Dear design office,

We make pool fittings and want to add a corded robotic pool cleaner for private pools. It should clean the floor, the walls and the waterline of pools up to 80 m² and 5 m deep, in runs of 90 minutes or two hours. Our customers watch the price, so cost matters a great deal, but the cleaner must not feel flimsy. We plan 20,000 a year. We have our own assembly line and toolroom, and can spread tooling over several seasons.

Our poolside supply box stays as it is: isolated 27 V DC, 7.5 A at most, with the switch and timer in it. So does our floating cable: 18 m long, 8 mm across, two cores of 1.5 mm². The cleaner itself is rated 24 V, 150 W and IP68. It should move 16 m³ of water an hour, stop grains of 0.15 mm and larger, and hold at least 2 litres of debris, or 1 kg wet.

One person lifts it out, so it should weigh under 10 kg dry and shed its water within half a minute. The owner must be able to empty it without tools and without turning it over. Pools differ in shape, so the owner also needs a simple way to change the route it takes. Dealers should be able to replace the parts that scrub without stripping the whole machine.

With anything that folds folded, and without its cable, it must fit a shelf space 600 mm wide, 500 mm deep and 350 mm high. Children will handle it: a 12 mm test finger must not reach moving pump parts through the water outlet. It lives in chlorinated or salt water and dries in full sun.

Regards,
Product manager, pool equipment

**Design reasoning**

**What the water asks for**

The supply decides the power. At 5.5 A, 36 m of 1.5 mm² core drops about 2.3 V, so the cleaner sees 24.7 V. Within 150 W I give the pump 4.2 A and traction 1.3 A: 5.5 A × 24 V = 132 W.

On a wall, something has to press the cleaner on. The pump can do it. If 16 m³/h (4.44 l/s) leaves upward through 1,950 mm², the jet runs at 2.3 m/s and pushes back with 4.44 × 2.3 = 10 N. A separate thruster would need another motor and seal, so I take the jet. The cleaner must then be nearly weightless in water. I estimate 2.3 N with its hollow parts flooded, which asks for a friction coefficient of 0.23 on the wall.

**One traction motor, not two**

Two gearmotors would steer properly, but each weighs 0.94 kg and brings a shaft seal and a driver circuit. Price matters more here, so one motor drives one side and the rollers carry the drive across. The cleaner changes heading when it reverses, when it meets a wall, and through the drag and lift of a floating handle. The handle's ends slide in two side slots with seven notches at 12.5 mm. One end fully forward and the other fully back sets it 12.4° askew, which is the owner's route adjustment. The path stays partly random. That is the price of one motor.

The two PVA foam rollers are 86 mm across and scrub 2 × 134 mm. At 79 rpm and 14:20 teeth they run at 55 rpm, or 0.25 m/s. That sweeps 0.067 m²/s, about 360 m² in 90 minutes, so an 80 m² floor and its walls get more than one pass on average.

**Reaching both rollers from one pulley**

The drive axis lies 161 mm from each roller's axis. Gears would need a sandy train on each side, so I use an endless toothed TPU track. Straight from pulley to wheels it would wrap the 14-tooth pulley by only 36°, or 1.4 teeth. Two idlers a side press the upper run down and raise the wrap to 140°, or 5.4 teeth. They also stretch the track by 3.7 mm, so there is no tensioner.

At the rated 2.5 N m the track pulls 2.5 / 0.022 = 113 N, and the rollers could push about 83 N before losses. Grip gives out long before torque; the surplus is for sand, seal drag and obstacles. In a jam at 6 N m the pull is 272 N. A hood on the bridge passes 1 mm over the track's lugs, to keep the 2.4 mm teeth from climbing out. I estimate that the gap opens to 1.8 mm as the posts bend; whether the last 0.6 mm of tooth holds is still to be tested.

Wheels, pulleys and idlers are acetal and run on plain plastic journals, since wet ball bearings would rust and fill with sand. Each wheel turns on a 22 mm HDPE bush. In a jam both runs of the track can pull on a wheel with 272 N each, and 544 N over about 22 × 20 mm is 1.2 MPa. A floating acetal shaft joins gearmotor and pulley and takes 1 mm of misalignment, so the seal sees no side load from the track.

**One dry box in the middle**

Both motors and the board share one PP-GF30 box with one 3 mm ring and two shaft seals. Two boxes would add a ring and a wet connector. The motors hang from blind bosses, so no screw pierces the wall. At 5 m the water presses with 0.05 MPa. Taken as a simply supported strip 68 mm wide, the 3.2 mm roof sees about 17 MPa. Ribs stiffen the side walls.

About 40 W of motor loss has to leave the box. A 2 mm aluminium bracket lies between the pump motor and the wet roof and also carries the gearmotor. The box's light end is stepped down so that it displaces less. Two foam blocks beside the gearmotor and one above it, 0.65 litre in all, give about 5 N of lift and level the machine.

The pump is a three-bladed 71 mm propeller straight on the motor's shaft. The jet needs only 2.6 kPa plus the filter's loss, which suits an axial wheel better than a centrifugal one. With a 58 mm pitch, 2,800 rpm and 56% slip, 1.19 m/s through 3,780 mm² gives 16 m³/h. The slip is an assumption.

**Emptying from above**

A filter in the bottom plate would be simpler, but the owner would have to turn the machine over. The motor box takes the middle, so two narrow cartridges stand beside it, each under a hinged lid. Each holds about 1.3 litres. Their 100 micron mesh has 0.093 m² of open window, which keeps the flow near 50 mm/s. Water enters through two floor slots with collars that set the suction height; rubber flaps keep the debris in. Two more flaps in the tub's floor stay shut under suction and open when the machine is lifted.

The pump also draws at every gap in the filter housing, and a grain of 0.15 mm passes where 0.2 mm is open. A 3 mm sponge ring, squeezed to 2 mm, closes the 0.2 to 0.3 mm round the outlet duct's foot. A rubber ring on the socket's flange covers the 0.4 mm round the cable's socket; about 33 ml of water stays in the well above it. The side frames are the same piece, so both pulleys' journals are hollow, but only the gearmotor's side has a shaft in it. A rubber stopper shuts the other.

**Making 20,000 a year**

At this volume nearly every plastic piece is moulded. ASA goes into the shell, lids, side covers and handle arms, where the sun falls, ABS into the chassis and frames, PP into the filters. Left and right side covers, frames, bridges and handle arms are the same pieces, which saves tools. Roller tubes and the handle bar are PVC extrusions, sawn and drilled. The bracket is stamped and bent. I buy both motors, the seals, the rings, the stopper, the connectors, the gland and the screws.

The cable is clamped in a gland on the shell, makes one slack turn below it and plugs into the box, so a pull ends in the shell. Inside, the supply, pump and traction leads have plugs of three different series and can't be swapped.

The motor unit is closed first and goes into the tub. Side frames, rollers, bushes, pulleys and tracks follow, then the idlers, guide wheels and bridges. Filter housing, shell, duct, covers and handle come last. To change a roller, a dealer removes the side covers, bridges, idlers and tracks, then draws the bushes outward. Shell and side frames stay on.

**Check against the brief**

- Size: met. 522 mm over the buttons, at most about 440 mm with the handle folded back and its pivots in the rearmost notch, 296 mm over the cable gland.
- Dry mass: met on paper. I aim at 8 kg; the pieces add up to about 8.6 kg without the cable. The cable floats, so its 0.9 litre weighs less than 0.9 kg, and the whole stays under 10.
- Power: met running, at 132 W, but not yet in a jam. Traction is then limited to 3.3 A, which with the pump's 4.2 A reaches the supply's full 7.5 A, or 180 W at 24 V. That is above the rating and leaves nothing for the board's own current. The board reverses after half a second at the limit, but must also throttle the pump meanwhile.
- Flow of 16 m³/h: to be tested, because of the assumed slip and the narrower nozzle that the waterline needs.
- Debris: met, 2.6 litres, with 0.5 kg allowed per cartridge.
- Grains of 0.15 mm: not met yet. The 0.1 mm mesh stops them, but gaps of 0.2 to 0.4 mm can let some past it: round each cartridge's socket and rim, between the filter housing's ends and the side frames, and through the hollow journal of the pulley on the gearmotor's side. All of them need a soft lip, which makes the cartridge stiffer to pull out; at the pulley it runs in sand, and its wear is to be tested.
- IP68 at 5 m: not met yet, and to be tested once the seals are changed. The box is meant for 1 bar, which doubles the roof's stress to about 34 MPa; its creep when warm must still be worked out. Plain shaft seals are usually rated for no more than 0.5 bar, which is the pressure at 5 m, and for less at the pump's 2,800 rpm. Both must become seals rated for 1 bar at their shaft's speed; they cost more and may need other seats.
- Floor coverage of 80 m²: to be tested; the area sum is ample, but the path is partly random.
- Walls and waterline: not met yet at the waterline with a full load; the rest is to be tested. A full load of wet sand could add 5 N and ask for a friction coefficient of about 0.7. Each litre that rises out of the water, soaked foam included, adds 10 N. To scrub at the waterline half the front roller must rise, and its foam alone is 0.35 litre. With that out, a full cleaner would need 1.1, more than wet foam is likely to grip, and the roller's tube and the shell add to it. The nozzle must be narrowed and the propeller matched to it, to press harder at the same 16 m³/h and within the pump's 4.2 A; how far depends on the volume that rises. Twice the push takes four times the jet's 12 W, which is 64% of the 75 W at the motor's shaft. Whether so small a propeller can pass on that much, and the loss in a full filter besides, must be checked first.
- Two-hour runs: motor temperature to be tested.
- Emptying without tools or turning over: to be tested, because the lips hold the cartridge back and the two barbs of its cap must carry the pull.
- Route setting: to be tested. Seven notches and up to 12.4° of skew are there, but their effect on the route in different pools isn't shown.
- Roller change: met, though tracks and idlers must come off.
- Draining: to be tested. About 9 litres through 1,030 mm² at 0.5 m/s takes 17 s.
- Test finger: met; the widest way in, between the grille's outer ring and the nozzle, is 10.4 mm. Only the finger's tapered tip enters, and the propeller's screw turns 49 mm below the grille's face.
- Sun and pool water: to be tested, above all acetal in chlorine. The eight springs are 304 stainless, which pits in such water, and must become 316.
- Sturdy feel: not shown. Lifted out full, the cleaner hangs some 170 N on its handle; the bar, arms and pivots must be calculated for that, and a sample tried by hand.
- Cost: not costed. The single drive and the shared tools are what I have done for it; pieces, tools and assembly must be priced before release.

The model that follows doesn't have the lips, the new seals, the 316 springs, the pump's throttling in a jam and the narrower nozzle with its propeller yet. I won't release it without them.

design.py (build123d, millimetres) builds the pieces and their assembly, and ends with product, the parts list, where each made piece names the folder of its shop programs. Its other words: bodies: what moves as one, the first standing still; joins: how the copies of a body hold; joints: a tree, each at 0 in the pose drawn; stops: copies that meet at the end of a range; couples: gears, screws, belts and cables; rolls: how it runs on the floor; springs: their two ends; cables: drawn only; order: each copy with the way it comes from, and how far; show: about six seconds of the product at work; along: threaded on before the wire is fixed; in_place: wound, tied or threaded where it sits; limbs: a latch, tab or flap that bends as part of its piece; carries: the load of its use; yearly: how many are made in a year; spec: the ratings, loads, sizes and flows of such a product; turn: leaves its place by turning; drives: what moves each axis; tools: tool points with their payload. Part 1 of 3:

FILE: design.py
"""Corded robotic pool cleaner: two foam rollers on tracks, one traction motor, one pump, two top-access filter cartridges."""

import math
from bisect import bisect
from functools import cache
from itertools import accumulate

from build123d import *


# Pieces at the sides are drawn with x along the robot, y up and z outward; sizes ending in _W count from the middle plane.
NEAR, FAR = Rot(90, 0, 0), Rot(0, 0, 180) * Rot(90, 0, 0)
SIDES, ENDS, BOTH = (NEAR, FAR), (Rot(0, 0, 0), Rot(0, 0, 180)), (-1, 1)
DOWN = Rot(180, 0, 0)
WALL, THIN, DRAFT = 3, 2.5, 0.6
CORNER, ROOT = 1.2, 0.8  # radii inside, between two walls and at the foot of a rib or boss
GATE_FLAT = 0.5  # how deep a gate is sunk where another piece passes it
PILOT, CLEAR = {2.9: 2.3, 3.5: 2.8, 4.2: 3.3}, {2.9: 3.2, 3.5: 3.9, 4.2: 4.6}  # holes for thread-forming screws

# Shell: a fan of sections about the lip (angle, radius of the crown, radius of the shoulder, half width there, blend)
LIP_Z, RIM_Z, FOOT_W, GATE_X = 91, 89, 213, 185  # the rollers stand 7 ahead of the rim, and meet a wall first
SHELL_ROWS = [(-6, 197, 190, 209, 12), (0, 184, 177, 207, 12), (5, 180, 171, 205, 12), (24, 179, 168, 197, 12), (38, 178, 169, 188, 12),
              (52, 184, 176, 175, 12), (64, 188, 183, 163, 13), (76, 187, 182, 152, 15), (90, 185, 180, 147, 16)]
ARCH_Z, ARCH_R = -73, 216
SLOT_Z, SLOT_H = 188, 13
SEAM_X, SEAM_W, SEAM_SPLAY, SEAM_SUM, SEAM_R = -47, 120, 0.37, 42, 36  # the lid's lower edge lies in the plane x + z = SEAM_SUM
SEAM_GAP, LEDGE = 0.3, 4
HINGE_X, HINGE_Z, HINGE_W, KNUCKLE_R, KNUCKLE_L, HINGE_D, LID_OPEN = -46.6, 272.9, 62, 3.5, 10, 3, 172.8
LUG_W = HINGE_W + KNUCKLE_L + 0.3
TAB_X, TAB_Z, TAB_W = 90, 106, 205.5
CREST_Z, OUTLET_Z, OUTLET_D, EAR_Z, EAR, OUTLET_SCREW_W = 277, 273.9, 81, 269.5, (12, 107), 48
CABLE_W, CABLE_D, GLAND_Z, GLAND_D, GLAND_H, SINK_D = 96, 8, 260, 20, 36, 34
LOOP_R, LOOP_Z = 3 * CABLE_D, 229  # the cable's slack
NOZZLE_D, NOZZLE_Z = 58, (236, 266)
BADGE_ANGLE, BADGE_Z, BADGE_SIZE, BADGE_T = 63, 139, (34, 72), 1.2

# Lid, drawn square to its own slope. Rows of sculpted bodies: x, y from, y to, height, fullness at each side
LID_TILT = 44
LID = Pos(0, 0, LIP_Z) * Rot(0, -LID_TILT, 0)
HOOD_Z, MOUTH_X, MOUTH_LEAN = 225, -115, 10
SILL_X = 18  # the lid's wall runs so far into the scoop
HOOD_ROWS = [(-122, -42, 42, 27, 3.6, 3.6), (-110, -43, 43, 35, 3.6, 3.6), (-98, -44, 44, 41, 3.4, 3.4), (-80, -49, 49, 46, 3.2, 3.2), (-54, -58, 58, 44, 3.8, 3.8)]
LATCH_Z, LATCH_TIP, LATCH_TRAVEL, LATCH_SPRING_X, LATCH_NOSE, LATCH_RAMP, FINGER_X = 165.5, -36.8, 6, -14, 11.5, 20, 38
LATCH_PINS = [(x, s * y) for x, y in ((-6, 26), (38, 54)) for s in BOTH]

# Teardrop bumpers, drawn with x up the wall
BUMPER_X, BUMPER_Z, BUMPER_W, BUMPER_SLOPE = 73, 177, 197, -0.34
BUMPER_ROWS = [(0, -2.5, 2.5, 2.5, 2.4, 2.4), (10, -6.5, 6.5, 6, 2.4, 2.4), (30, -12, 12, 11, 2.4, 2.4), (50, -15.5, 15.5, 14, 2.4, 2.4),
               (61, -14, 14, 12.5, 2.4, 2.4), (68, -9, 9, 7, 2.4, 2.4), (70, -5, 5, 2, 2.4, 2.4)]
BUMPER_SCREW_Z, BUMPER_SEAT_W, BUMPER_PEG_Z = 224, 179.4, 202

# Side cover
COVER_W, COVER_SEAT_W, DOME_Z, DOME_R, DOME_BLEND = 210, 221, 46, 28, 10
COVER_ROWS = [(-168, 33, 60, 7, 2.6, 2.6), (-160, 24, 71, 13, 3.4, 3.2), (-145, 21, 85, 20, 4, 4), (-125, 20, 101, 24, 4, 4.2),
              (-100, 20, 116, 27, 4, 4), (-50, 20, 134, 29, 4, 3.2), (0, 20, 140, 29, 4, 3)]
NOTCH_ROWS = [(203, 29, 42, 10), (224, 31, 43, 13), (233, 37, 47, 18), (243, 52, 58, 26)]  # w, half length, top, corner radius
COVER_SCREWS = [(-26.5, 95), (26.5, 95)]

# Rollers and tracks
AXLE_X, AXLE_Z = 150, 43
AXLES = [(s * AXLE_X, AXLE_Z) for s in BOTH]
FOAM_W, FOAM_BORE = (22, 156), 64
TUBE_R, TUBE_T, TUBE_W, TUBE_RIBS, KEYS, KEY_T = 33, 2, 174, 12, 4, 3
TUBE_VENT_D, TUBE_VENTS = 8, [a for a in range(0, 360, 360 // TUBE_RIBS) if a % (360 // KEYS)]  # between the sleeves, clear of ribs and keys
WHEEL_VENT_D, WHEEL_VENT_R, SPOKES = 7, 18.5, 5
TRACK_W, BAND, TOOTH_H, LUG_H, LUGS = (179, 203), 3, 2.4, 5, 57
WHEEL_TEETH, WHEEL_R, PULLEY_TEETH = 20, 31.5, 14  # radii to the middle of the band
PULLEY_R = WHEEL_R * PULLEY_TEETH / WHEEL_TEETH
WHEEL_END_W, FLANGE_R, RIM_BORE = 204, 37.5, 51
WELD_BITE, WELD_L = 0.2, 1.2  # the flange's shear joint: its interference a side, and its length
BUSH_D, BUSH_W, BUSH_EAR, PLAY = 22, (181, 218.5), 21, 0.4  # play of wheels and pulleys on the diameter
DRIVE_Z, PULLEY_W, JOURNAL_D, KEEPER_GAP = 102, (175.5, 205.5), 31, 1
IDLER_X, IDLER_R, IDLER_SET, IDLER_W, POST_D = 50, 17, 1.5, (176.5, 205.7), 12  # the idlers are larger by their set, which stretches the track by 3.7
IDLER_Z = AXLE_Z + WHEEL_R + BAND / 2 + LUG_H + IDLER_R
IDLERS = [(s * IDLER_X, IDLER_Z) for s in BOTH]
POST_SHOULDER_W, POST_ROOT, POST_RIBS = IDLER_W[0] - 0.3, 0.5, [5.5 * k for k in (-1, 0, 1)]  # the ribs count from a post's or journal's axis
GUIDE_R, GUIDE_W, GUIDE_DISCS, GUIDE_POST_D, GUIDE_SCREW_W = 12, (176.5, 223), [182 + 9.5 * k for k in range(5)], 10, 217
GUIDE_Z = AXLE_Z - WHEEL_R + BAND / 2 + TOOTH_H + GUIDE_R
BEND_R = IDLER_R + LUG_H + BAND / 2
CLIMB = math.sqrt(IDLER_X**2 + (DRIVE_Z - IDLER_Z) ** 2 - (PULLEY_R + BEND_R) ** 2)
WRAP = math.atan2(PULLEY_R + BEND_R, CLIMB) + math.atan2(DRIVE_Z - IDLER_Z, IDLER_X)
TO_WHEEL = (PULLEY_R + BEND_R) * WRAP + CLIMB + AXLE_X - IDLER_X
TRACK_LENGTH = 2 * (TO_WHEEL + math.pi * WHEEL_R + AXLE_X)
TRACK_TEETH = round(TRACK_LENGTH / (2 * math.pi * WHEEL_R / WHEEL_TEETH))
WHEEL_PHASE = math.degrees(-TO_WHEEL % (TRACK_LENGTH / TRACK_TEETH) / WHEEL_R)

# Chassis and side frames
FRAME_W, FRAME_Z, FRAME_X, FRAME_RIBS, BRIDGE_W = 166, 20, 110, (80, 102), 206
WEB_X, WEB_LEAN, ROOM_Z = 108.5, 3.5, 67  # an outrigger's web leans, since the mould's halves shut along its edges
OUTRIGGER_W, OUTRIGGER_Z, OUTRIGGER_FOOT, OUTRIGGER_TOP, HUB_D = 209, (31.5, 63), 56, 226, 30
HUB_TOP, BUSH_HEAD_D, BUSH_EAR_B = 224, 26, 11  # the hub rises round the bush's head, and takes both walls at their depth
FLOOR_Z, TUB_X, DECK_Z, DECK_X = 22, 102.5, 92, (165, 177)
FRAME_SCREWS, FRAME_PEGS = [(-96, 26.5), (96, 26.5), (-113, 90.6), (113, 90.6)], [(-123, 90.6), (123, 90.6)]
BAY_X, INTAKE, NECK_H = 76, (18, 180), 12
COLLAR_Z, COLLAR_LIFT, COLLAR_SCREW_W = 12, 7.5, 124
NUT_SEAT, NUT_POCKET = (6.96, 4), COLLAR_LIFT + 3.5  # for ISO 10511 M4: the seat across flats and deep, and the whole pocket's depth
TOWERS = [(a * BAY_X, b * COLLAR_SCREW_W) for a in BOTH for b in BOTH]
DRAIN_W, DRAIN_STUDS = 122, [(-14, -17), (14, -17)]
FLOATS, FLOAT_SIZE, FLOAT_Z = [(s * 75, -146.6) for s in BOTH], (48, 30), 30.8  # beside the gearmotor
TOP_FLOAT, TOP_FLOAT_AT = (80, 58, 48), (0, -106)  # above the gearmotor
HOUSING, HOUSING_Z, HOUSING_T, SHOULDER_W, WELL_D = (228, 331.4), (DECK_Z + WALL, 181.5, 200), 2.2, 140, 50
MOUTH_FLARE = 1.3  # the lead-in of the cartridges' openings
HOUSING_SCREWS = [(a * 119, b * 85) for a in BOTH for b in BOTH]
CARTRIDGE, CARTRIDGE_H, CARTRIDGE_T, CARTRIDGE_DRAFT, CARTRIDGE_FLOOR, GRIP_H = (40, 220), 175, 2.2, 0.75, 18.5, 45
MESH, MESH_Z, FLAP_STUDS, GUIDE_RIB_W = (204, 146, 0.4), 94, [(-8.8, -65), (-8.8, 0), (-8.8, 65)], 58
CATCH_Z, CATCH_B, BARB, EYE_Z, TAB_TOP, TAB_BEND = 197, 16, 1.3, 202, 217, 5.5  # the cap's two press tabs
SPRING_D, SPRING_WIRE, SPRING_FITTED, SPRING_FREE = 8, 0.8, 25, 31

# Motor unit
BOX, BOX_Z, BOX_T, BOX_R, BOX_DRAFT, RIM, RIM_T, BOX_LID_T = (74, 300), (62, 178), 3.2, 14, 0.75, (99, 326), 4, 3.5
STEP_W, STEP_Z = 110, 110  # the box is lower at its light end, where it would float
RING, RING_D = (77, 303, 15), 3
RIB_PITCH = 29
RIM_SCREWS = [(a * 45, k * RIB_PITCH) for a in BOTH for k in range(-5, 6, 2)]
BOX_FEET, FOOT_FLOAT = [(a * 28, b * 158) for a in BOTH for b in BOTH], 1.1  # the feet beside the gearmotor locate the box; the far ones lie in slots
GEAR_FACE_W, GEAR_PCD, SEAL_W, PUMP_PCD, PUMP_FLANGE, PILOT_D = 142, 40, 160, 74, (64, 64, 5), 16
BRACKET_T, BRACKET_B, BRACKET_FLARE, BRACKET_END, BRACKET_LEG = 2, (52, 64), (132, 122), 34, 24
SHAFT_D, SHAFT_FLAT, SEAL_D, SEAL_L = 8, 3, 19, 7  # seals 8 x 19 x 7
DRIVE_PIN, DRIVE_PIN_W, GEAR_SHAFT_W, COUPLING_W, COUPLING_D, SQUARE = (3, 18), 166, 171, (161, 170.4, 202.5), 23.4, 12
CEILING_Z, SOCKET_W, SOCKET_Z, PLUG_H = BOX_Z[1] - BOX_T, 78, BOX_Z[1] + 1.2, 46
PUMP_Z = CEILING_Z - BRACKET_T
PUMP_SEAL_Z, PUMP_SHAFT_Z, HUB_Z, DUCT_Z = 186, 219, 204, HOUSING_Z[2] + 2  # the duct stands on a sponge ring
PROPELLER_R, PROPELLER_HUB, BLADES, BLADE_PITCH, BLADE_SPAN, BLADE_Z = 35.5, 15, 3, 58, 90, 213
BOARD, BOARD_AT, BOARD_T = (60, 96), (0, 90, 70), 1.6
BOARD_SCREWS = [(a * 25, b * 43) for a in BOTH for b in BOTH]
PLUGS = {"supply": (0.5, 38, 5), "pump": (14, -37, 3.96), "traction": (-12, -37, 3)}  # place and pitch: JST NV, JST VH, Molex Micro-Fit 3.0

# Handle
PIVOT_X, SLOT_L, NOTCH_PITCH, NOTCHES, HANDLE_ANGLE, HANDLE_SWING = 25, 104, 12.5, 7, -6.05, 147.6
RAIL_W, RAIL_SEAT_W, CHANNEL_W, CHANNEL_L, RAIL_SCREWS = 169, 176, 188, 99.2, [(-59, SLOT_Z), (59, SLOT_Z)]
LOCK_D, LOCK_HEAD, LOCK_SOCKET, LOCK_THREAD, NOTCH = 6, (10, 15), 3.5, 12.2, (11.3, 10.4)
LAST_NOTCH = NOTCH_PITCH * (NOTCHES - 1) / 2
SHIFT = LAST_NOTCH + (NOTCH[0] - LOCK_D) / 2
SKEW = round(math.degrees(math.atan(LAST_NOTCH / (RAIL_W + WALL / 2))), 1)  # one end in the first notch, the other in the last
NOSE_W, NOSE_L, POCKET_W, SLIDER_W = 176.3, 15.6, 209.8, 218
BUFFER_D, BUFFER_W, BUFFER_BEVEL = 24, 199.4, 20
ARM_W, BOSS_W, BOSS_D, BARREL_D, BUTTON_D, BUTTON_W, BUTTON_TRAVEL = 212, 247, 38, 32.2, 27, (POCKET_W + SPRING_FITTED, 261), 8
ARM_L, BAR_D, BAR_T, BAR_PORT, CORE_D, CORE_T = 174, 66, 1.6, 25, 43, 6
BAR_VENT_D, BAR_VENT_W, BAR_VENTS = 6, 200, (0, 120, 240)  # one is on top when the handle stands
ARM_ROWS = [(0, -16, 16, 32, 4, 4), (42, -19, 19, 32, 4, 4), (90, -28, 28, 30, 4, 4), (134, -35, 35, 23.5, 3.2, 3.2), (169, -37, 37, 15, 2.8, 2.8),
            (190, -32.5, 32.5, 10.5, 2.8, 2.8), (203, -21, 21, 7.5, 2.6, 2.6), (208, -9, 9, 4.5, 2.4, 2.4)]


def pin(d, z0, z1, at=(0, 0), draft=DRAFT):
    """A boss or core pin, d across at z0, which narrows toward z1."""
    plane, length = Plane((*at, z0), x_dir=(1, 0, 0), z_dir=(0, 0, z1 - z0)), abs(z1 - z0)
    return Solid.make_cone(d / 2, d / 2 - length * math.tan(math.radians(draft)), length, plane) if draft else Solid.make_cylinder(d / 2, length, plane)


def pilot(screw, z0, z1, at):
    """The cored hole for a thread-forming screw, from its mouth at z0."""
    return pin(PILOT[screw] + abs(z1 - z0) * math.tan(math.radians(DRAFT)), z0, z1, at)


def pad(size, radius, z0, z1, at=(0, 0), draft=DRAFT):
    """A pad, rib or pocket with round corners, of that size at z0, which narrows toward z1."""
    wires = []
    for z, less in ((z0, 0), (z1, abs(z1 - z0) * math.tan(math.radians(draft)))):
        face = Face.make_rect(size[0] - 2 * less, size[1] - 2 * less, Plane((*at, z)))
        wires.append((face.fillet_2d(radius - less, face.vertices()) if radius else face).outer_wire())
    return Solid.make_loft(wires, ruled=True)


def brick(xs, ys, zs):
    return Solid.make_box(*(abs(b - a) for a, b in (xs, ys, zs)), Plane((min(xs), min(ys), min(zs))))


def lead_in(d, z0, z1, at=(0, 0), angle=30):
    """The chamfer in the mouth, at z0, of a bore of d."""
    return pin(d + 2 * abs(z1 - z0) * math.tan(math.radians(angle)), z0, z1, at, angle)


def peg(d, z0, z1, at=(0, 0), draft=DRAFT, nose=1.5):
    """A pin whose end at z1 is chamfered."""
    neck = z1 - math.copysign(nose, z1 - z0)
    return pin(d, z0, neck, at, draft) + pin(d - 2 * abs(neck - z0) * math.tan(math.radians(draft)), neck, z1, at, 25)


def cross_hole(d, radius, angle, z):
    """A drilled hole through the wall of a tube of that outer radius."""
    return Rot(0, 0, angle) * Pos(0, 0, z) * Rot(0, 90, 0) * pin(d, radius + 1, radius - 5, draft=0)


def hexagon(across, z0, z1):
    return Solid.extrude(Face(Wire.make_polygon([Vector(across / math.sqrt(3), 0, z0).rotate(Axis.Z, 60 * k) for k in range(6)])), (0, 0, z1 - z0))


def around(count, shape, start=0):
    return [Rot(0, 0, start + 360 * k / count) * shape for k in range(count)]


def square(pcd):
    return [(a * pcd / math.sqrt(8), b * pcd / math.sqrt(8)) for a in BOTH for b in BOTH]


def turned(*points):
    """A sketch for revolve: the outline as (radius, z)."""
    return Face(Wire.make_polygon([(r, 0, z) for r, z in points]))


def roots(part, way=1):
    """The sharp inside edges of a part, where its walls, ribs and bosses meet; with way -1, its outside edges."""
    normals, edges = {}, ShapeList()
    for face in part.faces():
        for edge in face.edges():
            normal = face.normal_at(edge @ 0.5)
            if edge in normals and way * normals[edge].dot(normal.cross(edge % 0.5)) > 0.6:
                edges.append(edge)
            normals[edge] = normal
    return edges


def footed(shape, z, radius=ROOT, way=1):
    """A rib, wall or boss that stands on the level z (or hangs from it, with way -1), with a round foot."""
    floor = brick((-400, 400), (-400, 400), (z, z - way))
    both = shape + floor
    return both.fillet(radius, [edge for edge in roots(both) if abs(edge.center().Z - z) < 0.01]) - floor


def even(rows, count, span):
    """Rows at even steps, on curves that pass through the given rows and never overshoot them."""
    steps = [math.dist(a[:span], b[:span]) for a, b in zip(rows, rows[1:])]
    rates = [[(v - u) / h for u, v in zip(a, b)] for a, b, h in zip(rows, rows[1:], steps)]
    slopes = [rates[0], *([2 * p * q / (p + q) if p * q > 0 else 0 for p, q in zip(a, b)] for a, b in zip(rates, rates[1:])), rates[-1]]
    marks, out = [0, *accumulate(steps)], []
    for i in range(count):
        s = i * marks[-1] / (count - 1)
        k = min(bisect(marks, s), len(steps)) - 1
        t, h = (s - marks[k]) / steps[k], steps[k]
        out.append([(1 + 2 * t) * (1 - t) ** 2 * a + t * (1 - t) ** 2 * h * p + t * t * (3 - 2 * t) * b + t * t * (t - 1) * h * q
                    for a, b, p, q in zip(rows[k], rows[k + 1], slopes[k], slopes[k + 1])])
    return out


@cache
def skin(depth=0):
    """The shell's outer body, or the body that lies so deep inside it."""
    wires = []
    for angle, crown, shoulder, width, blend in even(SHELL_ROWS + [(180 - a, *r) for a, *r in SHELL_ROWS[-2::-1]], 19, 1):
        ray = Vector(-math.cos(math.radians(angle)), 0, math.sin(math.radians(angle)))
        root, belly = Vector(35, FOOT_W), Vector((35 + shoulder) / 2, FOOT_W - (FOOT_W - width) / 11)
        edge, peak = Vector(shoulder, width), Vector(2 * crown - shoulder, 0)
        a, b, c = [Vector(q.Y - p.Y, p.X - q.X).normalized() for p, q in ((root, belly), (belly, edge), (edge, peak))]
        root, peak = root + a * depth - Vector(depth, 0), peak + Vector(depth / c.X, 0)
        belly, edge = belly + (a + b) * (depth / (1 + a.dot(b))), edge + (b + c) * (depth / (1 + b.dot(c)))
        low, high = [edge + (p - edge).normalized() * (blend - 0.6 * depth) for p in (belly, peak)]
        side = [(root, belly, low), (low, low + (edge - low) * 0.6, high + (edge - high) * 0.6, high)]
        spans = [[(p, 1) for p in span] for span in side] + [[(high, 1), (peak, 1), (high, -1)]]
        spans += [[(p, -1) for p in span[::-1]] for span in side[::-1]] + [[(root, -1), (root, 1)]]
        wires.append(Wire([Edge.make_bezier(*(Vector(0, s * p.Y, LIP_Z) + ray * p.X for p, s in span)) for span in spans]))
    return Solid.make_loft(wires)


def pillow(rows, wall=0, skirt=3, slope=0, count=19):
    """A sculpted body that stands on z = slope * x and reaches skirt below it; with wall, the room inside it."""
    if wall:
        inner = []
        for k, (x, y0, y1, high, *full) in enumerate(rows):
            a, b = rows[max(k - 1, 0)], rows[min(k + 1, len(rows) - 1)]
            t0, t1, top = [wall * min(math.hypot(1, (b[i] - a[i]) / (b[0] - a[0]) + slope * (i == 3)), 1.8) for i in (1, 2, 3)]
            if y1 - y0 > t0 + t1 + 3 and high > top:
                inner.append((min(max(x, rows[0][0] + wall), rows[-1][0] - wall), y0 + t0, y1 - t1, high - top, *full))
        rows, skirt = inner, skirt + 1
    wires, lean = [], 0.04
    for x, y0, y1, high, n0, n1 in even(rows, count, 4):
        fine = []
        for k in range(401):
            t, n = k * math.pi / 400, n1 if k < 200 else n0
            z = (high + skirt) * (abs(math.sin(t)) ** (2 / n) if 0 < k < 400 else 0) - skirt
            fine.append(Vector(x, (y0 + y1) / 2 + ((y1 - y0) / 2 - lean * z) * math.copysign(abs(math.cos(t)) ** (2 / n), math.cos(t)), z + slope * x))
        run = [0, *accumulate((b - a).length for a, b in zip(fine, fine[1:]))]
        spots = [(bisect(run, s := run[-1] * k / 14) - 1, s) for k in range(1, 14)]
        points = [fine[0], *(fine[i] + (fine[i + 1] - fine[i]) * ((s - run[i]) / (run[i + 1] - run[i])) for i, s in spots), fine[-1]]
        ways = [Vector(0, -lean, way).normalized() * (run[-1] / 14) for way in (1, -1)]
        wires.append(Wire([Edge.make_spline(points, ways, parameters=list(range(15)), scale=False), Edge.make_line(points[-1], points[0])]))
    return Solid.make_loft(wires)


def hatch(more):
    """The front lid's outline, so much larger; its lower edge slopes the way that the lid swings out."""
    wires = []
    for z in (168, 292):
        flare = more + (z - 250) * 0.02
        back, front = SEAM_X + flare, SEAM_SUM - z - more * math.sqrt(2)
        corners = [(x, s * (SEAM_W + flare + SEAM_SPLAY * (SEAM_X - x)), z) for x, s in ((back, -1), (back, 1), (front, 1), (front, -1))]
        face = Face(Wire.make_polygon(corners))
        face = face.fillet_2d(SEAM_R + more, face.vertices().sort_by(Axis.X)[:2])
        wires.append(face.fillet_2d(10 + more, face.vertices().sort_by(Axis.X)[-2:]).outer_wire())
    return Solid.make_loft(wires, ruled=True)


def under_shell(more=0):
    """What lies below the shell's lip and its two arches."""
    return brick((-400, 400), (-400, 400), (-400, RIM_Z + more)) + NEAR * pin(2 * (ARCH_R + more), -390, 390, (0, ARCH_Z), 0)


def shell_side_cores():
    """What the side cores of the shell's mould form, as drawn at one side: handle slot, bumper seats and screw holes."""
    cores = [pad((SLOT_L, SLOT_H), 5.5, 184, 300, (0, SLOT_Z), -DRAFT)]
    for s in BOTH:
        cores += [pin(8.4, BUMPER_SEAT_W, 300, (s * BUMPER_X, BUMPER_SCREW_Z), -1) + pin(CLEAR[3.5], 168, BUMPER_SEAT_W + 1, (s * BUMPER_X, BUMPER_SCREW_Z), 0),
                  pin(4.5, 182, 300, (s * BUMPER_X, BUMPER_PEG_Z), 0), pin(CLEAR[4.2], TAB_W - 1, 300, (s * TAB_X, TAB_Z), 0),
                  pin(HINGE_D - 0.05, HINGE_W + KNUCKLE_L / 2, 300, (s * HINGE_X, HINGE_Z), 0)
                  + pin(HINGE_D + 0.2, LUG_W + KNUCKLE_L / 2, 300, (s * HINGE_X, HINGE_Z), 0)]
    return cores


def shell_top_cores():
    """What the cavity sinks into the shell's top: the outlet, the pockets for its ears, and the gland's sink."""
    sink = pin(SINK_D, GLAND_Z, CREST_Z, (0, CABLE_W), -1)
    return [pin(OUTLET_D + 0.2, CREST_Z, OUTLET_Z - 14), pad((EAR[0] + 0.6, EAR[1] + 0.6), EAR[0] / 2, EAR_Z, CREST_Z, draft=-1),
            sink.fillet(CORNER, sink.edges().group_by(Axis.Z)[0])]


@cache
def make_shell():
    recess, ledge = hatch(SEAM_GAP) - skin(WALL + 0.1), hatch(SEAM_GAP + WALL) - skin(2 * WALL)
    pockets = [(a * (HINGE_X + 1.7), b * HINGE_W) for a in BOTH for b in BOTH]  # for the lids' knuckles
    with BuildPart() as room:
        add(skin(WALL))
        add([*[end * ledge for end in ENDS], pin(SINK_D + 6, CREST_Z, GLAND_Z - WALL, (0, CABLE_W), 1), pin(OUTLET_D + 6.8, CREST_Z, OUTLET_Z - 10),
             pad((EAR[0] + 5.8, EAR[1] + 5.8), EAR[0] / 2 + 2.6, CREST_Z, EAR_Z - THIN)], mode=Mode.SUBTRACT)
        fillet([edge for edge in roots(room.part, -1) if edge.center().Z > ARCH_Z + ARCH_R], ROOT)
        add([*[pin(8, EAR_Z, EAR_Z - 13, (0, s * OUTLET_SCREW_W)) for s in BOTH],
             *[pad((10, KNUCKLE_L + 5), 0, CREST_Z, HINGE_Z - 6.2, (x - math.copysign(WALL, x), y)) for x, y in pockets]], mode=Mode.SUBTRACT)
        add([side * pad((11, 14), 2, BUMPER_SEAT_W - THIN, BUMPER_SEAT_W + 8, (s * BUMPER_X, BUMPER_SCREW_Z + 2.5), -DRAFT)
             for side in SIDES for s in BOTH], mode=Mode.SUBTRACT)
    with BuildPart() as lug:
        add(pad((2 * KNUCKLE_R + 0.2, KNUCKLE_L), 0, HINGE_Z - 6, HINGE_Z, (HINGE_X, 0)))
        add(NEAR * pin(2 * KNUCKLE_R, 0.1 - KNUCKLE_L / 2, KNUCKLE_L / 2 - 0.1, (HINGE_X, HINGE_Z), 0))
    with BuildPart() as shell:
        add(skin())
        add([end * recess for end in ENDS], mode=Mode.SUBTRACT)
        fillet(roots(shell.part), ROOT)
        add(under_shell(), mode=Mode.SUBTRACT)
        add(brick((GATE_X, 210), (-90, 90), (RIM_Z - 1, RIM_Z + 9)), mode=Mode.SUBTRACT)  # a land for the gate on the rear lip
        add([pad((11.2, KNUCKLE_L + 0.4), 0, HINGE_Z - KNUCKLE_R - 0.3, CREST_Z, at, -DRAFT) for at in pockets], mode=Mode.SUBTRACT)
        add([end * Pos(0, s * LUG_W) * lug.part for end in ENDS for s in BOTH])
        add(room.part, mode=Mode.SUBTRACT)
        add([pad((16.8, WALL + 0.7), 0, TAB_Z + 38, TAB_Z - 7, (a * TAB_X, b * (TAB_W + WALL / 2)), 0.53) & skin(0.6) for a in BOTH for b in BOTH])
        add([*[end * hatch(-LEDGE) for end in ENDS], *shell_top_cores(), pin(GLAND_D + 0.3, GLAND_Z + 1, GLAND_Z - 5, (0, CABLE_W), 0),
             *[pilot(3.5, EAR_Z + 0.5, EAR_Z - 11.3, (0, s * OUTLET_SCREW_W)) for s in BOTH],
             *[side * core for side in SIDES for core in shell_side_cores()]], mode=Mode.SUBTRACT)
    return shell.part


def mouth(ahead=0):
    return Pos(MOUTH_X - ahead, 0, HOOD_Z + 10) * Rot(0, MOUTH_LEAN, 0) * brick((-40, 0), (-60, 60), (-40, 60))


def hood(wall=0):
    """The raised finger scoop on the lid, or the room in it."""
    return Pos(0, 0, HOOD_Z) * pillow(HOOD_ROWS, wall, count=9) - mouth(0.3 * wall)


def hinge_bores():
    return [side * pin(HINGE_D + 0.2, HINGE_W - KNUCKLE_L / 2 - 0.2, 260, (s * HINGE_X, HINGE_Z), 0) for side, s in zip(SIDES, (1, -1))]


@cache
def make_lid():
    own = LID.inverse()
    with BuildSketch(Plane.XZ) as knuckle:
        with Locations((HINGE_X, HINGE_Z)):
            Circle(KNUCKLE_R)
            Polygon((-1.9, 2.8), (-13, -5.2), (-1.9, -2.8), align=None)
    with BuildPart() as lid:
        add(own * (skin() & hatch(-SEAM_GAP)))
        add(own * hood())
        fillet(lid.edges(Select.NEW).sort_by(SortBy.LENGTH)[-1], CORNER)
        add(own * skin(WALL), mode=Mode.SUBTRACT)
        add(own * hood(THIN) - brick((-20, SILL_X), (-60, 60), (150, 200)), mode=Mode.SUBTRACT)
        add([own * Pos(0, s * HINGE_W + KNUCKLE_L / 2) * Solid.extrude(knuckle.sketch.face(), (0, -KNUCKLE_L, 0)) for s in BOTH])
        add([own * pad((2 * KNUCKLE_R + 0.8, KNUCKLE_L + 0.4), 0, HINGE_Z + 0.5, HINGE_Z - 8, (HINGE_X, s * LUG_W), -2) for s in BOTH], mode=Mode.SUBTRACT)
        # the latch's guide posts, two ribs behind its bolt, and the blade that takes over its spring
        runs, seat = LATCH_Z + THIN + 0.2, LATCH_SPRING_X + SPRING_FITTED
        blade = pad((5.5, 2.4), 0, 184, runs, (seat + 2.63, 0)) - Pos(seat, 0, runs + 2.2) * Rot(0, -25, 0) * brick((-3, 0), (-3, 3), (-4, 1))
        add([rib & own * skin(1.5) for rib in (blade, *[pin(9, 184, runs, at) for at in LATCH_PINS], *[pad((11, 1.9), 0, 184, runs, (LATCH_TIP + 12, s * 12)) for s in BOTH])])
        fillet([edge for edge in roots(lid.part) if any(math.dist(tuple(edge.center())[:2], at) < 5 for at in LATCH_PINS)], ROOT)
        for at in LATCH_PINS:
            add(pin(6.8, runs + 0.8, LATCH_Z - 0.2, at, 0))
            add(pilot(3.5, LATCH_Z - 1, 184, at) & own * skin(WALL + 0.3), mode=Mode.SUBTRACT)
        add([own * bore for bore in hinge_bores()], mode=Mode.SUBTRACT)
    return lid.part


@cache
def make_latch():
    """Finger tray and bolt in one: it slides up the lid's slope against its spring, and the shell's ledge pushes it there as the lid shuts."""
    top, seat = LATCH_Z + THIN, LATCH_SPRING_X + SPRING_FITTED
    half = [(LATCH_TIP, 18), (-24, 18), (-20, 34), (14, 43), (24, 61), (46, 61), (58, 43)]
    with BuildPart() as latch:
        with BuildSketch(Plane.XY.offset(LATCH_Z)) as plate:
            Polygon(*[(x, -y) for x, y in half], *half[::-1], align=None)
            fillet(plate.vertices(), 2)
            with Locations(*[(x - LATCH_TRAVEL / 2, y) for x, y in LATCH_PINS]):
                SlotOverall(7 + LATCH_TRAVEL, 7.1, mode=Mode.SUBTRACT)
        extrude(amount=THIN)
        # the nose: five ribs with a ramp that is 4.8 long, for a bolt that overlaps the ledge by 3.2
        add([footed(pad((12, 2.2), 0, LATCH_Z, LATCH_Z - LATCH_NOSE, (LATCH_TIP + 6.3, 7 * k)), LATCH_Z, way=-1) for k in range(-2, 3)])
        add(Pos(LATCH_TIP, 0, top - 0.7) * Rot(0, -LATCH_RAMP, 0) * brick((-8, 0), (-21, 21), (-16, 2)), mode=Mode.SUBTRACT)
        add(pad((40, 84), 3, top, top + 5.2, (37, 0)))
        add(pad((36, 80), 1, top, top + 7, (37, 0), -DRAFT), mode=Mode.SUBTRACT)
        add([pad((THIN, 48), 1, top, top + 18, (FINGER_X, 0)), *[pad((9, 2), 0, top, top + 11, (FINGER_X + 4.5, s * 14)) for s in BOTH]])  # finger rib
        fillet([edge for edge in roots(latch.part) if edge.center().Z > top - 0.1], ROOT)
        # a pocket holds the spring until the lid's blade enters between its cheeks
        add([footed(pad((SPRING_FITTED + 3.4, 1.8), 0, top, top + 5, (seat - SPRING_FITTED / 2 + 0.2, s * (SPRING_D / 2 + 1.2))), top) for s in BOTH])
        add([pad((2.2, SPRING_D + 4.6), 0, top, top + 6.5, (LATCH_SPRING_X - 1.1, 0)), *[pad((2, 4.6), 0, top, top + 6.5, (seat + 1.4, s * 4)) for s in BOTH]])
    return latch.part


BADGE = Pos(0, 0, BADGE_Z) * Rot(0, -BADGE_ANGLE, 0)


@cache
def make_badge():
    with BuildPart() as badge:
        with BuildSketch(Plane.XY.offset(130)):
            with Locations((-170 * math.cos(math.radians(BADGE_ANGLE)), 0)):
                Ellipse(*BADGE_SIZE)
        extrude(amount=40)
        add(BADGE.inverse() * skin(-BADGE_T - 0.1), mode=Mode.INTERSECT)
        add(BADGE.inverse() * skin(-0.1), mode=Mode.SUBTRACT)
    return badge.part


@cache
def make_left_bumper():
    up = Pos(-BUMPER_X, BUMPER_Z, BUMPER_W) * Rot(0, 0, 90) * Rot(0, -2, 0)
    screw, peg = (-BUMPER_X, BUMPER_SCREW_Z), (-BUMPER_X, BUMPER_PEG_Z)
    posts = [pin(8.2, BUMPER_SEAT_W, 210, screw, -DRAFT), pin(4, 186, 210, peg, -DRAFT)]
    with BuildPart() as bumper:
        add(up * pillow(BUMPER_ROWS, 0, 12, BUMPER_SLOPE, 15))
        add(up * pillow(BUMPER_ROWS, 2.2, 12, BUMPER_SLOPE, 11) - posts, mode=Mode.SUBTRACT)
        add(NEAR.inverse() * skin(-0.05) - posts, mode=Mode.SUBTRACT)
        add(pilot(3.5, BUMPER_SEAT_W - 1, 193, screw), mode=Mode.SUBTRACT)
    return bumper.part


@cache
def make_right_bumper():
    with BuildPart() as bumper:
        add(make_left_bumper())
        mirror(about=Plane.YZ, mode=Mode.REPLACE)
    return bumper.part


def cover_body(wall=0):
    """The side cover as one solid, or the room in it."""
    notch = []
    for w, half, top, radius in NOTCH_ROWS:
        face = Face(Wire.make_polygon([(-half - wall - 14, 0, w), (half + wall + 14, 0, w), (half + wall - 4, top + wall, w), (4 - half - wall, top + wall, w)]))
        notch.append(Pos(0, 0, -0.6 * wall) * face.fillet_2d(radius + wall, face.vertices().sort_by(Axis.Y)[2:]).outer_wire())
    with BuildPart() as body:
        add(Pos(0, 0, COVER_W) * pillow(COVER_ROWS + [(-x, *r) for x, *r in COVER_ROWS[-2::-1]], wall, count=25))
        with Locations(*[Pos(x, DOME_Z, COVER_W - 1) * Rot(0, 0, 90 + math.copysign(90, x)) for x, _ in AXLES]):
            Sphere(DOME_R - wall)
        fillet([seam for dome in body.faces().filter_by(GeomType.SPHERE) for seam in dome.edges().filter_by(GeomType.BSPLINE) if seam.center().Z > COVER_W], DOME_BLEND + wall)
        add(Solid.make_loft(notch), mode=Mode.SUBTRACT)
    return body.part


@cache
def make_side_cover():
    with BuildPart() as room:
        add(cover_body(THIN))
        fillet([edge for edge in roots(room.part, -1) if edge.center().Z > COVER_W], CORNER)  # round the notch
        add([pin(11.8, 240, COVER_SEAT_W, at) for at in COVER_SCREWS + AXLES], mode=Mode.SUBTRACT)
        add([pad((1.6, 150), 0, 240, 226, (x, 80)) for x in (-75, 75)], mode=Mode.SUBTRACT)  # ribs
    with BuildPart() as cover:
        add(cover_body())
        split(bisect_by=Plane.XY.offset(COVER_W))
        add(room.part, mode=Mode.SUBTRACT)
        for at in COVER_SCREWS + AXLES:
            add([pin(7, COVER_SEAT_W + THIN, 245, at, -DRAFT), pin(CLEAR[3.5], COVER_SEAT_W - 1, COVER_SEAT_W + 3, at, 0)], mode=Mode.SUBTRACT)
    return cover.part


@cache
def make_handle_arm():
    ports = [(ARM_L, s * BAR_PORT) for s in BOTH]
    with BuildPart() as room:
        add(Pos(0, 0, ARM_W) * pillow(ARM_ROWS, WALL))
        add([pin(BOSS_D - 1.6, 200, 252, draft=-DRAFT), *[pin(13.5, 232, ARM_W, at) for at in ports], pad((206, 2.2), 0, 250, ARM_W, (113, 0), 0.5),
             *[pad((2.2, 90), 0, 250, ARM_W, (x, 0), 0.5) for x in (58, 100, ARM_L - BAR_D / 2 + 1)]], mode=Mode.SUBTRACT)
    with BuildPart() as arm:
        add(pin(BOSS_D, ARM_W - 2, BOSS_W))
        fillet(arm.edges().sort_by(Axis.Z)[-1], 1.5)
        add(Pos(0, 0, ARM_W) * pillow(ARM_ROWS))
        split(bisect_by=Plane.XY.offset(ARM_W))
        add(room.part, mode=Mode.SUBTRACT)
        add([pin(BARREL_D + 0.5, ARM_W, BOSS_W - WALL), pin(BUTTON_D + 1, BOSS_W - 5, BOSS_W + 1, draft=0)], mode=Mode.SUBTRACT)
        for at in ports:
            add([pin(8.6, ARM_W + WALL, 240, at, -DRAFT), pin(CLEAR[4.2], ARM_W - 1, ARM_W + 4, at, 0)], mode=Mode.SUBTRACT)
    return arm.part


def bar_section():
    with BuildSketch() as section:
        Circle(BAR_D / 2)
        Circle(BAR_D / 2 - BAR_T, mode=Mode.SUBTRACT)
        with Locations((0, BAR_PORT), (0, -BAR_PORT)):
            Circle(4)
        with Locations((0, BAR_PORT + 5), (0, -BAR_PORT - 5)):
            Rectangle(2.5, 4)
        with Locations((0, BAR_PORT), (0, -BAR_PORT)):
            Circle(PILOT[4.2] / 2, mode=Mode.SUBTRACT)
    return section.sketch


@cache
def make_handle_bar():
    with BuildPart() as bar:
        extrude(bar_section(), amount=ARM_W, both=True)
        add([cross_hole(BAR_VENT_D, BAR_D / 2, angle, s * BAR_VENT_W) for angle in BAR_VENTS for s in BOTH], mode=Mode.SUBTRACT)
    return bar.part


@cache
def make_handle_float():  # the bar floods, and this foam tube between its screw ports lifts it with 1.4 N
    with BuildPart() as core:
        Cylinder(CORE_D / 2, 2 * ARM_W - 2)
        Hole(CORE_D / 2 - CORE_T)
    return core.part


@cache
def make_slider():
    """The handle's pivot: its nose runs in the rail, its barrel carries the arm and guides the button."""
    floor, tip = SLIDER_W + WALL, NOSE_W + NOSE_L / 2
    with BuildPart() as slider:
        with BuildSketch(Plane.XY.offset(SLIDER_W)) as nose:
            Rectangle(NOSE_L, SLOT_H + 0.2)
            chamfer(nose.vertices(), 4.2)
        extrude(amount=SLIDER_W - NOSE_W + 1, dir=(0, 0, -1), taper=DRAFT)
        add(pin(BARREL_D, SLIDER_W, BOSS_W - WALL - 0.2))
        chamfer(slider.edges().group_by(Axis.Z)[-1], 0.5)
        add(brick((-10, 10), (-10, 10), (NOSE_W - 2, tip)) - NEAR * pin(NOSE_L, -11, 11, (0, tip), 0), mode=Mode.SUBTRACT)  # round, to turn into the diagonal
        add(pin(BUTTON_D + 1.2, BOSS_W, floor), mode=Mode.SUBTRACT)
        fillet(roots(slider.part), CORNER)
        add(pad((10, 20), 0, SLIDER_W, BOSS_W, (BARREL_D / 2 - GATE_FLAT + 5, 0), -DRAFT), mode=Mode.SUBTRACT)  # a flat sinks the gate's vestige below the journal
        add(around(4, pad((4.4, 2.2), 0, floor, BUTTON_W[0] - BUTTON_TRAVEL, (BUTTON_D / 2 - 1, 0)), 45))  # the button's stops
        add([pin(LOCK_D + 0.95, POCKET_W, NOSE_W - 1), pin(SPRING_D + 0.7, POCKET_W, floor + 1, draft=-1)], mode=Mode.SUBTRACT)
    return slider.part


@cache
def make_pivot_buffer():
    """EPDM sponge, bevelled to the shell's side: it centres the straight handle, and gives 5 to 7 mm when the diagonal draws the arms in."""
    with BuildPart() as buffer:
        with BuildSketch(Plane.XY.offset(SLIDER_W)):
            Circle(BUFFER_D / 2)
            Circle(NOSE_L / 2 - 0.3, mode=Mode.SUBTRACT)
        extrude(amount=-BUFFER_D - 2)
        split(bisect_by=Plane((0, 0, BUFFER_W), z_dir=(0, math.tan(math.radians(BUFFER_BEVEL)), 1)))
    return buffer.part


BUTTON_SEAT_W = BUTTON_W[0]
BUTTON_TAP, BUTTON_DRILL = 16, 19  # depths for the lock pin
LOCK_SHOULDER = NOSE_W - BUTTON_SEAT_W
LOCK_START, LOCK_TIP, LOCK_NECK = LOCK_SHOULDER - 1.2, LOCK_SHOULDER - LOCK_THREAD, 4.48


def lock_blank():
    """The lock pin before its M5 end is rolled, as (radius, z) from the tip up."""
    head, top, r, neck = LOCK_HEAD[0] / 2, LOCK_HEAD[1], LOCK_D / 2, LOCK_NECK / 2
    return [(0, LOCK_TIP), (neck, LOCK_TIP), (neck, LOCK_SHOULDER), (r, LOCK_SHOULDER), (r, 0), (head - 0.5, 0), (head, 0.5), (head, top - 0.4), (head - 0.4, top), (0, top)]


@cache
def make_lock_pin():
    with BuildPart() as lock:
        revolve(turned(*lock_blank()), Axis.Z)
        add(pin(5, LOCK_START, LOCK_TIP, draft=0))
        add(hexagon(5, LOCK_HEAD[1] - LOCK_SOCKET, LOCK_HEAD[1]), mode=Mode.SUBTRACT)
    return lock.part


def button_core():
    return pin(3.9, BUTTON_SEAT_W, BUTTON_W[1] - 2.4)


def button_thread():
    return Pos(0, 0, BUTTON_SEAT_W) * Solid.revolve(turned((0, 0), (2.5, 0), (2.5, BUTTON_TAP), (2.1, BUTTON_TAP), (2.1, BUTTON_DRILL - 1.25), (0, BUTTON_DRILL)), 360, Axis.Z)


@cache
def make_button():
    r, (low, top), dome = BUTTON_D / 2, BUTTON_W, 22
    with BuildPart() as button:
        with BuildSketch(Plane.XZ):
            for less, mode in ((0, Mode.ADD), (2.2, Mode.SUBTRACT)):
                rim = (r - 0.25 - less, top - dome + math.sqrt((dome - less) ** 2 - (r - 0.25 - less) ** 2))
                with BuildLine(mode=Mode.PRIVATE) as outline:
                    Polyline((0, top - less), (0, low), (r + 0.15 - less, low), rim)
                    RadiusArc(rim, (0, top - less), less - dome)
                face = Face(outline.wire())
                add(face.fillet_2d(6.5 - less, face.vertices().sort_by(Axis.Y)[2:3]), mode=mode)
            Polygon((0, BUTTON_SEAT_W), (4.7, BUTTON_SEAT_W), (5, top - 1.8), (0, top - 1.8), align=None)
        revolve(axis=Axis.Z)
        add([button_thread(), button_core()], mode=Mode.SUBTRACT)
    return button.part


@cache
def make_handle_rail():
    """Seven notches take the head of the lock pin; its shank passes between them."""
    face, ears = RAIL_W + WALL, [(x, 0) for x, _ in RAIL_SCREWS]
    with BuildPart() as rail:
        with BuildSketch(Plane.XY.offset(RAIL_W)):
            SlotCenterToCenter(math.dist(*ears), SLOT_H + 9)
            SlotCenterToCenter(2 * LAST_NOTCH, LOCK_D + 0.6, mode=Mode.SUBTRACT)
            with GridLocations(NOTCH_PITCH, 0, NOTCHES, 1):
                SlotOverall(*NOTCH, mode=Mode.SUBTRACT)
        extrude(amount=WALL)
        add([pad((CHANNEL_L + 6, SLOT_H + 5.6), 8, face, CHANNEL_W), *[pin(15.6, face, RAIL_SEAT_W + WALL, at) for at in ears]])
        add([pad((CHANNEL_L, SLOT_H - 0.4), 5, face, CHANNEL_W + 1, draft=-DRAFT), *[pin(10.4, RAIL_W, RAIL_SEAT_W, at) for at in ears],
             *[pin(CLEAR[4.2], RAIL_SEAT_W, RAIL_SEAT_W + WALL, at, 0) for at in ears]], mode=Mode.SUBTRACT)
    return rail.part


def web_at(w):
    """Where an outrigger's web faces its wheel."""
    return WEB_X + (w - FRAME_W - WALL) * math.tan(math.radians(WEB_LEAN))


def across(s, outline, low, high):
    """An outline (x, w) of an outrigger, extruded from one height to another."""
    return Solid.extrude(Face(Wire.make_polygon([(s * x, low, w) for x, w in outline])), (0, high - low, 0))


def tongue_room(s, more=0):
    """The room for a wheel under an outrigger's tongue."""
    top = OUTRIGGER_W + more
    return across(s, [(web_at(FRAME_W) - more, FRAME_W), (web_at(top) - more, top), (2 * AXLE_X, top), (2 * AXLE_X, FRAME_W)], 0, ROOM_Z)


def outrigger(s):
    """A deep channel that reaches round a wheel: two walls on the frame, and between them a web that turns into the tongue."""
    face, (low, high), seat = FRAME_W + WALL, OUTRIGGER_Z, BUSH_W[1]
    knee, deck = web_at(OUTRIGGER_W), OUTRIGGER_W + WALL
    under = [(WEB_X, face), (knee, OUTRIGGER_W), (AXLE_X, OUTRIGGER_W)]
    side = [(OUTRIGGER_FOOT, face), *under, (AXLE_X, HUB_TOP), (AXLE_X - HUB_D / 2, HUB_TOP), (AXLE_X - 26, OUTRIGGER_TOP), (FRAME_X - 14, OUTRIGGER_TOP)]
    web = [(WEB_X - WALL, face), *under, (AXLE_X, deck), (knee, deck), (knee - 0.1, seat), (web_at(seat) - WALL, seat)]
    with BuildPart() as channel:
        add([pad((400, 3.4), 0, face, OUTRIGGER_TOP + 1, (0, z), 0.5) & across(s, side, 0, 100) for z in (low + 1.7, high - 1.7)])
        add(across(s, web, low + 1.7, high - 1.7))
    return channel.part


def on_tongue(s):
    """What an outrigger's tongue carries: crossed ribs against twisting, the hub for the wheel's bush with its tie to the upper wall, and the boss for its screw."""
    deck, seat, axle = OUTRIGGER_W + WALL, BUSH_W[1], (s * AXLE_X, AXLE_Z)
    return [*[Pos(s * (FRAME_X + 13), sum(OUTRIGGER_Z) / 2) * Rot(0, 0, 45 * k) * pad((38, THIN), 0, deck, seat - 0.3) for k in BOTH],
            pin(HUB_D, OUTRIGGER_W, HUB_TOP, axle), pad((WALL, 6), 0, deck, HUB_TOP, (s * (AXLE_X - WALL / 2), AXLE_Z + HUB_D / 2)),
            pin(HUB_D, OUTRIGGER_W, WHEEL_END_W + WALL + 0.3, axle), pin(8, deck, seat, (s * (AXLE_X - BUSH_EAR), AXLE_Z))]


def frame_posts():
    """Posts of the side frame: place, diameter, top, screw, and whether a shoulder stands at the foot."""
    return [*[(at, POST_D + 0.3, BRIDGE_W + 1, 4.2, True) for at in IDLERS], ((0, GUIDE_Z), GUIDE_POST_D + 0.4, GUIDE_SCREW_W, 3.5, True),
            *[((s * TAB_X, TAB_Z), 10, TAB_W - 0.03, 4.2, False) for s in BOTH]]

@cache
def make_side_frame():
    face, roof, centre = FRAME_W + WALL, ARCH_R - 4, (0, DRIVE_Z)
    with BuildPart() as frame:
        with BuildSketch(Plane.XY.offset(FRAME_W)):
            with Locations((0, ARCH_Z)):
                Circle(roof + 1.2)
            Polygon((-FRAME_X, FRAME_Z), (FRAME_X, FRAME_Z), (FRAME_X, ROOM_Z), (124, 84), (136, 88), (136, 150), (-136, 150), (-136, 88), (-124, 84), (-FRAME_X, ROOM_Z),
                    align=None, mode=Mode.INTERSECT)
            Polygon((-96, 110), (96, 110), (68, SLOT_Z + 14), (-68, SLOT_Z + 14), align=None)
            with Locations((0, SLOT_Z)):
                SlotCenterToCenter(2 * SHIFT + 1, NOTCH[1] + 1, mode=Mode.SUBTRACT)
            with Locations(*FRAME_SCREWS):
                Circle(CLEAR[4.2] / 2, mode=Mode.SUBTRACT)
        extrude(amount=WALL)
        # roof over the track, and ribs up to the handle rail
        add((pin(2 * roof - 0.4, face, TAB_W - 1.5, (0, ARCH_Z)) - pin(2 * (roof - WALL), face - 1, TAB_W, (0, ARCH_Z), -DRAFT)) & pad((268, 120), 0, face, TAB_W, (0, 149)))
        add([pad((2.2, 50), 0, face, face + 12, (x, 151)) - pin(2 * roof - 3, face - 1, face + 13, (0, ARCH_Z), 0) for x in (-60, -20, 20, 60)])
        add([pin(10, face, RAIL_SEAT_W, at) for at in RAIL_SCREWS])
        # outriggers, tied to each other between the runs of the track
        add([*[outrigger(s) for s in BOTH], pad((2 * FRAME_X - 40, 3.4), 0, face, face + 22, (0, OUTRIGGER_Z[1] - 1.7), 0.5)])
        # ribs behind the track carry the outriggers' twist to the screws and the roof
        add([pad((2.6, 120), 0, face, TRACK_W[0] - 1.2, (s * x, FRAME_Z + 61.2)) & pin(2 * roof - 3, face, TRACK_W[0], (0, ARCH_Z), 0) for s in BOTH for x in FRAME_RIBS])
        # the pulley's hollow journal, with ribs to the roof and the idlers' posts
        add([peg(JOURNAL_D, face, PULLEY_W[1] - THIN - 0.3, centre), pad((2 * IDLER_X, THIN), 0, face, PULLEY_W[0] - 1, (0, IDLER_Z)),
             *[pad((THIN, 76), 0, face, PULLEY_W[0] - 1, (x, DRIVE_Z - 2.5)) for x in POST_RIBS]])
        # three ribs through the foot of each idler's post carry the track's lift to the tie and the roof
        add([pad((THIN, 80), 0, face, POST_SHOULDER_W - 1, (s * IDLER_X + x, OUTRIGGER_Z[1] + 38.5)) & pin(2 * roof - 3, face, TRACK_W[0], (0, ARCH_Z), 0)
             for s in BOTH for x in POST_RIBS])
        add([pin(d + 3, face, POST_SHOULDER_W, at) if shoulder else peg(d, face, top, at, 0.5, 0.8) for at, d, top, _, shoulder in frame_posts()])
        fillet(roots(frame.part), ROOT)
        add([tongue_room(s) & brick((-200, 200), (0, 100), (FRAME_W, face + 2)) for s in BOTH], mode=Mode.SUBTRACT)  # the plate ends flush with the webs
        posts = {at: peg(d, face, top, at, 0.5, 0.8) for at, d, top, _, shoulder in frame_posts() if shoulder}
        add([footed(post, POST_SHOULDER_W, POST_ROOT) if at in IDLERS else post for at, post in posts.items()])
        add([*[shape for s in BOTH for shape in on_tongue(s)], *[pad((2.6, 8.5), 0, face, TAB_W - 2, (s * TAB_X, TAB_Z + 7.5)) for s in BOTH],
             *[peg(4, FRAME_W, FRAME_W - 4, at, nose=1) for at in FRAME_PEGS]])
        add([pilot(4.2, RAIL_SEAT_W + 1, FRAME_W + 1, at) + pin(PILOT[4.2] - 0.1, FRAME_W + 1, FRAME_W - 1, at, -2) for at in RAIL_SCREWS], mode=Mode.SUBTRACT)
        for s, at in zip(BOTH, AXLES):
            add([pin(BUSH_HEAD_D + 0.6, BUSH_W[1], OUTRIGGER_TOP, at, -DRAFT),  # room for the bush's head and ear
                 pad((BUSH_EAR, BUSH_EAR_B + 0.6), 0, BUSH_W[1], OUTRIGGER_TOP, (at[0] - s * BUSH_EAR / 2, AXLE_Z), -DRAFT)], mode=Mode.SUBTRACT)
            add([pin(BUSH_D + 0.25, BUSH_W[1], WHEEL_END_W, at), lead_in(BUSH_D + 0.2, BUSH_W[1], BUSH_W[1] - 1, at),
                 pilot(3.5, BUSH_W[1] + 1, OUTRIGGER_W - 1, (at[0] - s * BUSH_EAR, AXLE_Z))], mode=Mode.SUBTRACT)
        add(pin(JOURNAL_D - 5, FRAME_W - 1, BRIDGE_W, centre, 0.5), mode=Mode.SUBTRACT)
        for at, d, top, screw, _ in frame_posts():
            add([pilot(screw, top + 1, top - 15, at), pin(d - 4.4, FRAME_W - 1, top - 17.5, at)], mode=Mode.SUBTRACT)
    return frame.part


@cache
def make_bridge():
    """It traps pulley and idlers and takes the cover's upper screws. Its hood passes 1 over the lugs, so that teeth of 2.4 can't ride out of the pulley."""
    top, centre, hood_r = BRIDGE_W + WALL, (0, DRIVE_Z), PULLEY_R + BAND / 2 + LUG_H + KEEPER_GAP
    with BuildPart() as bridge:
        with BuildSketch(Plane.XY.offset(BRIDGE_W)) as plate:
            Polygon((-IDLER_X - 9, 88), (IDLER_X + 9, 88), (IDLER_X + 9, 106), (24, 124), (-24, 124), (-IDLER_X - 9, 106), align=None)
            fillet(plate.vertices(), 7)
            with Locations(centre):
                Circle(hood_r + THIN + 0.8)
            split(bisect_by=Plane((0, 88, 0), z_dir=(0, 1, 0)))
        extrude(amount=WALL)
        ring_wall = pin(2 * (hood_r + THIN) + 0.4, BRIDGE_W, TRACK_W[0], centre) - pin(2 * hood_r, BRIDGE_W, TRACK_W[0], centre, -DRAFT)
        add([ring_wall & pad((44, 30), 0, BRIDGE_W, TRACK_W[0], (0, DRIVE_Z + 30)), *[pin(8.6, top, COVER_SEAT_W, at) for at in COVER_SCREWS]])
        add([pilot(3.5, COVER_SEAT_W + 1, top, at) for at in COVER_SCREWS], mode=Mode.SUBTRACT)
        for at in IDLERS:
            add([pin(POST_D - 0.1, BRIDGE_W, BRIDGE_W + 1, at, 0), pin(CLEAR[4.2], BRIDGE_W, top, at, 0)], mode=Mode.SUBTRACT)
    return bridge.part


def chassis_side_cores():
    """The holes in one end of the tub: for the side frame's screws, and a round and a long one for its pegs."""
    return [*[pilot(4.2, FRAME_W + 1, FRAME_W - 14.5, at) for at in FRAME_SCREWS],
            pin(4.2, FRAME_W + 1, FRAME_W - 4.6, FRAME_PEGS[0]), pad((5, 4.2), 2, FRAME_W + 1, FRAME_W - 4.6, FRAME_PEGS[1])]


def guide_rib(foot, length, high):
    """A rib on the tub's floor that reaches from x = foot toward +x; its ramp steers a cartridge onto its neck."""
    floor = FLOOR_Z + WALL
    ramp = Face(Wire.make_polygon([(foot - 1, -5, floor + 15), (foot + length - 1, -5, floor + high), (foot + length - 1, -5, floor + high + 1), (foot - 1, -5, floor + high + 1)]))
    return pad((length, 2.6), 0, floor, floor + high, (foot + length / 2, 0), 0.5) - Solid.extrude(ramp, (0, 10, 0))


def cartridge_guides():
    """The eight ribs round the bay at +x."""
    across, along = CARTRIDGE[0] / 2 + 0.6, CARTRIDGE[1] / 2 + 0.6
    sides = [Pos(0, s * GUIDE_RIB_W) * rib for s in BOTH for rib in (guide_rib(across, 5.6, 44), ENDS[1] * guide_rib(across, 12, 32))]
    return [Pos(BAY_X, 0) * rib for rib in (*sides, *[Pos(a * 11, 0) * Rot(0, 0, b * 90) * guide_rib(along, 16, 46) for a in BOTH for b in BOTH])]


def float_fence():
    """The fence round a float, and the two ribs that it stands on."""
    floor = FLOOR_Z + WALL
    with BuildPart() as fence:
        add(pad([v + 4.4 for v in FLOAT_SIZE], 2, floor, floor + 16))
        add(pad([v + 0.2 for v in FLOAT_SIZE], 0, floor, floor + 17, draft=-DRAFT), mode=Mode.SUBTRACT)
        add([pad((2.2, FLOAT_SIZE[1] + 2), 0, floor, FLOAT_Z, (s * 12, 0)) for s in BOTH])
    return footed(fence.part, floor)


def nut_pocket():
    """The seat of a height nut, and above it the guide that keeps the nut from turning when a screwdriver pushes the collar up to its stop."""
    flats, depth = NUT_SEAT
    seat = hexagon(flats, 0, depth)
    return seat + Solid.extrude_taper(seat.faces().sort_by(Axis.Z)[-1], (0, 0, NUT_POCKET - depth), -1)
